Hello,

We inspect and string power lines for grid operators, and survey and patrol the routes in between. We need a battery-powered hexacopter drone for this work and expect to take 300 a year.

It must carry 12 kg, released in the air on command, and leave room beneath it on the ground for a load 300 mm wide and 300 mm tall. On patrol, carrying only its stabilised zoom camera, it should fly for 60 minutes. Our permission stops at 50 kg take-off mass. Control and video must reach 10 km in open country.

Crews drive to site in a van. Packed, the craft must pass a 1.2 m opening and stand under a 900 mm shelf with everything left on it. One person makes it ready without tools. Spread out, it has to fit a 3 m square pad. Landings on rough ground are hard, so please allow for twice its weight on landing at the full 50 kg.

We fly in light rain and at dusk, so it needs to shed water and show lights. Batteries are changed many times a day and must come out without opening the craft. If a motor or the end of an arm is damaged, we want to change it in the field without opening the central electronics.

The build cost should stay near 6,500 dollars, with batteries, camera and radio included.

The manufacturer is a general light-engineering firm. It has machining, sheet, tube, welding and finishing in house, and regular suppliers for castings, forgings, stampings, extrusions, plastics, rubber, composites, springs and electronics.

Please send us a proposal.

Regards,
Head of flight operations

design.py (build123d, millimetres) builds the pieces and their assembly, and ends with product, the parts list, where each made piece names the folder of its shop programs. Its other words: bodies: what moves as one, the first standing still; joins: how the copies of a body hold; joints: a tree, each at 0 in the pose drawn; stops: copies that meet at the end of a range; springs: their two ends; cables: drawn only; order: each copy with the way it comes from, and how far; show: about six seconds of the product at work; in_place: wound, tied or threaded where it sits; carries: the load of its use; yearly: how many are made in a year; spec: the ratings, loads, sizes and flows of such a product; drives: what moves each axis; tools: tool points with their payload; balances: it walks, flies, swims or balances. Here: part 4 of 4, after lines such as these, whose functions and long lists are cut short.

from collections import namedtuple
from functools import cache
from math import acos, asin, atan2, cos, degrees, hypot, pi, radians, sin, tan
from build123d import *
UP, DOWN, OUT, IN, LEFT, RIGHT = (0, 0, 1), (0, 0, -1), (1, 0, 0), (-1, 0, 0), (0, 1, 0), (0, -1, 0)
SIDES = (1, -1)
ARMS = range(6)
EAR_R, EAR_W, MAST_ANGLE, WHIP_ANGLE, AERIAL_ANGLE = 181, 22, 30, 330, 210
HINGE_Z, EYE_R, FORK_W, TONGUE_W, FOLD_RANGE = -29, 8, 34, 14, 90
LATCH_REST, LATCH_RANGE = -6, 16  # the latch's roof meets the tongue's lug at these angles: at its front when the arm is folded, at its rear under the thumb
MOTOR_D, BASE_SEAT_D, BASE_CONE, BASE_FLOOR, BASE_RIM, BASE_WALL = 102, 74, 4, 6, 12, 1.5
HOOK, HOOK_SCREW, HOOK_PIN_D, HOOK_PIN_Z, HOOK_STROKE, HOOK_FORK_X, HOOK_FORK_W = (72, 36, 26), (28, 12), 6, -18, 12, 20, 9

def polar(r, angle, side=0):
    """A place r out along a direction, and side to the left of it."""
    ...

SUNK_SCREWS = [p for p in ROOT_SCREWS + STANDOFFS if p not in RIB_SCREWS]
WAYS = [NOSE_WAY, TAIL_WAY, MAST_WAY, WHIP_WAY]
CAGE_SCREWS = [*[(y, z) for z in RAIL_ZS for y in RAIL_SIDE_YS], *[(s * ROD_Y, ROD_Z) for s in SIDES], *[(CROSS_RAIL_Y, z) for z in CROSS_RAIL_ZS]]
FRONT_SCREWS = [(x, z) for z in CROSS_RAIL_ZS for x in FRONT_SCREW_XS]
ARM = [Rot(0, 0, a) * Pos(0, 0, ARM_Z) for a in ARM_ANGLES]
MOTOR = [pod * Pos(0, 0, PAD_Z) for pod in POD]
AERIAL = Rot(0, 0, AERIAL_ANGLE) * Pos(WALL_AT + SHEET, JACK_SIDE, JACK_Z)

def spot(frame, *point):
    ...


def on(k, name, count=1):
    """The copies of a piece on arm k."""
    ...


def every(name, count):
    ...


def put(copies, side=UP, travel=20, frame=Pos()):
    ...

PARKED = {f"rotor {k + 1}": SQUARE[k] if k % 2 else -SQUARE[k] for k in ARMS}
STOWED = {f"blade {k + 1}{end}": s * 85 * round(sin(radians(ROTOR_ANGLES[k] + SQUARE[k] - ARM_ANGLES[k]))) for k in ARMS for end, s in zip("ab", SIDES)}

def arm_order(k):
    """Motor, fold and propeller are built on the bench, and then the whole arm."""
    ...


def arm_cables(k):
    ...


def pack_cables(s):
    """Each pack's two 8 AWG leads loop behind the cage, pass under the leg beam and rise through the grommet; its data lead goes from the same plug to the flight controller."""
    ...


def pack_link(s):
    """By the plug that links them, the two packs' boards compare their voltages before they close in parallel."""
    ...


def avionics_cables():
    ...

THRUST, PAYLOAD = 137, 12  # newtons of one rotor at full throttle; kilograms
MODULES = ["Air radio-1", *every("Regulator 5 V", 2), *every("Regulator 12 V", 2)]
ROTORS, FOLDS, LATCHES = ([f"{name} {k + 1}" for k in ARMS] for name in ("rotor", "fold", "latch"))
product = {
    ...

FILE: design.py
    # Each pack's board sends its current, charge, cell voltages and temperature through the plug's signal pins and a lead of its own to the flight controller; a sense lead brings the bus voltage.
    # Each motor: three phase wires with bullet plugs in its speed controller. That has a 12 AWG pair from an XT90 on the board and a signal lead from the flight controller, in one braided sleeve.
    # Each lamp (12 V, 0.1 A): a twin lead from its speed controller. The motors have no brakes or encoders: the controllers sense the windings.
    # 5 V 5 A, twice, each behind a 1 A fuse on the board: two regulators to the flight controller's two inputs, and on to the satellite antenna.
    # 12 V 5 A, twice, each behind a 2 A fuse: one regulator for the radio alone, the other for gimbal and hook.
    # Gimbal, hook and radio each have a signal lead from the flight controller. An Ethernet lead takes the camera's video from the gimbal to the radio, and coaxial leads join that to its antennas.
    # There is no stop button: the remote cuts the motors through the flight controller, and pulling the two plugs isolates the craft.
    # The arming button has a twin lead to the flight controller, which heeds it only while the motors are dead and frees them half a minute after it was held for two seconds and let go.
    "cables": [*[c for k in ARMS for c in arm_cables(k)], *[c for s in SIDES for c in (*pack_cables(s), pack_link(s))], *avionics_cables()],
    "order": [
        *[group for k in ARMS for group in arm_order(k)],
        *[{"group": f"skid {i}", "steps": [{"put": [f"Skid frame-{i}"]}, put([f"Leg brace-{i}"], DOWN, 40), {"put": [f"Skid sleeve-{i}"], "in_place": "opened"}]} for i in (1, 2)],
        *[{"group": f"wall {wall}", "steps": [{"put": [f"Side wall-{wall}"]}, put([f"Canopy post-{i}"], side, 10)]} for i, wall, side in ((1, 2, RIGHT), (2, 5, LEFT))],
        {"group": "cage front", "steps": [{"put": ["Cage front-1"]}, put(every("Cross rail", 2), LEFT), put(every("Front screw", len(FRONT_SCREWS)), RIGHT, 12)]},
        {"group": "cage", "steps": [{"put": ["Battery tray-1"]}, put(["Cage rail-1", "Cage rail-3"], DOWN), put(["Drop hook-1", "Hook pin-1"], DOWN), put(every("Tray screw", 10)), put(every("Battery pad", 4)),
                                    put(["@cage front"]), put(["Cage side-1"], OUT), put(["Cage side-2"], IN), put(["Cage rail-2", "Cage rail-4"]), put(every("Cross rod", 2), DOWN),
                                    put(on(0, "Cage screw", len(CAGE_SCREWS)), OUT, 12), put(on(1, "Cage screw", len(CAGE_SCREWS)), IN, 12)]},
        {"group": "mast", "steps": [{"put": ["Mast-1"]}, put(["Mast foot-1"], DOWN), put(["Satellite antenna-1"]), put(every("Mast pin", 2), LEFT, 12)]},
        {"group": "board", "steps": [{"put": ["Distribution board-1"]}, put(every("Arm socket", 6), UP, 10)]},
        {"group": "gimbal", "steps": [{"put": ["Gimbal base-1", "Gimbal yoke-1", "Gimbal cradle-1", "Camera-1"]}, put(every("Isolator", 4), UP, 6)]},
        {"put": ["Lower plate-1"]}, put(["Lead grommet-1"]), put(every("Board spacer", 4)), put(["@board"]), put(every("Shelf post", 4)), put(every("Board screw", 4), DOWN, 22),
        put(every("Standoff", 6)), put([f"@arm {k + 1}" for k in ARMS], UP, 60), put(every("Lower plate screw", len(SUNK_SCREWS)), DOWN, 12),
        put(every("Grommet", len(WAYS)), DOWN, 8), put(["Mast rib-1"], DOWN), put(on(0, "Rib screw", 2), DOWN, 22), put(["Rib nut-1"], UP, 12),
        *[put(on(k, "Arm plug"), OUT, 11, ARM[k]) for k in ARMS], put(["Arming button-1"], UP, 20), put(["Arming nut-1"], DOWN, 12), put(MODULES, UP, 45),
        put(["Shelf-1"]), put(every("Shelf screw", 4)), put(["Damping pad-1"]), put(["Flight controller-1"]),
        put(["Gimbal bracket-1"], DOWN), put(every("Bracket bolt", 4), DOWN, 14), put(every("Bracket nut", 4), UP, 10),
        put(every("Leg beam", 2), DOWN), put(["@skid 1"], OUT, 90), put(["@skid 2"], IN, 90), put(every("Leg washer", 8), DOWN, 5), put(every("Leg bolt", 8), DOWN, 43), put(every("Leg nut", 4), UP, 12),
        put(["@cage"], DOWN, 60), put(every("Hanger screw", 6), UP, 14), put(["Side wall-1", "@wall 2", "Side wall-3", "Side wall-4", "@wall 5", "Side wall-6"], UP, 56),
        put(["Radio antenna-1"], OUT, 12, AERIAL), put(["Jack nut-1"], IN, 7, AERIAL), put(["Upper plate-1"]), put(every("Upper plate screw", 30), UP, 12), put(["Gasket-1"]),
        put(["Whip antennas-1"], DOWN, 10), put(["Antenna screw-1"], UP, 12),
        put(["@gimbal"], DOWN), put(every("Isolator screw", 4), UP, 10),
        put([f"@propeller {k + 1}" for k in ARMS], UP, 12), put(every("Propeller screw", 24), UP, 27),
        put(["@mast"]), put(on(1, "Rib screw", 2), DOWN, 22), {"put": ["Canopy-1"], "path": [[0, 0, 80], [*polar(-40, MAST_ANGLE), 0], [0, 0, 100]]},
        put(["Canopy screw-1"], LEFT, 10), put(["Canopy screw-2"], RIGHT, 10),
        put(every("Battery pack", 2), RIGHT, 240), {"put": every("Strap", 2), "in_place": "tied"}, put(every("Power plug", 2), RIGHT, 14), put(["Link plug-1"], RIGHT)],
    "show": [{"light": True, "seconds": 0.2},
             {"move": {**dict.fromkeys(ROTORS, 1150), "pan": 70, "tilt": -50, "roll": 15}, "seconds": 1.2, "steady": True},
             {"move": {**dict.fromkeys(ROTORS, 2300), "pan": -70, "tilt": -90, "roll": -15}, "seconds": 1.2, "steady": True},
             {"move": {**{rotor: 2880 + turn for rotor, turn in PARKED.items()}, "pan": 0, "tilt": 0, "roll": 0, "hook": HOOK_STROKE}, "seconds": 1},
             {"move": {**STOWED, **dict.fromkeys(LATCHES, LATCH_RANGE), "hook": 0}, "seconds": 0.5}, {"move": dict.fromkeys(FOLDS, FOLD_RANGE), "seconds": 1},
             {"move": dict.fromkeys(FOLDS, 0), "seconds": 1}, {"move": dict.fromkeys([*STOWED, *LATCHES], 0), "seconds": 0.5}],
    "spec": {"grams": 26000, "volts": 44.4,
             "loads": [{"on": f"Motor base-{k + 1}", "newtons": THRUST, "way": UP, "at": spot(MOTOR[k], 0, 0, BASE_FLOOR)} for k in ARMS[:1]]},
}
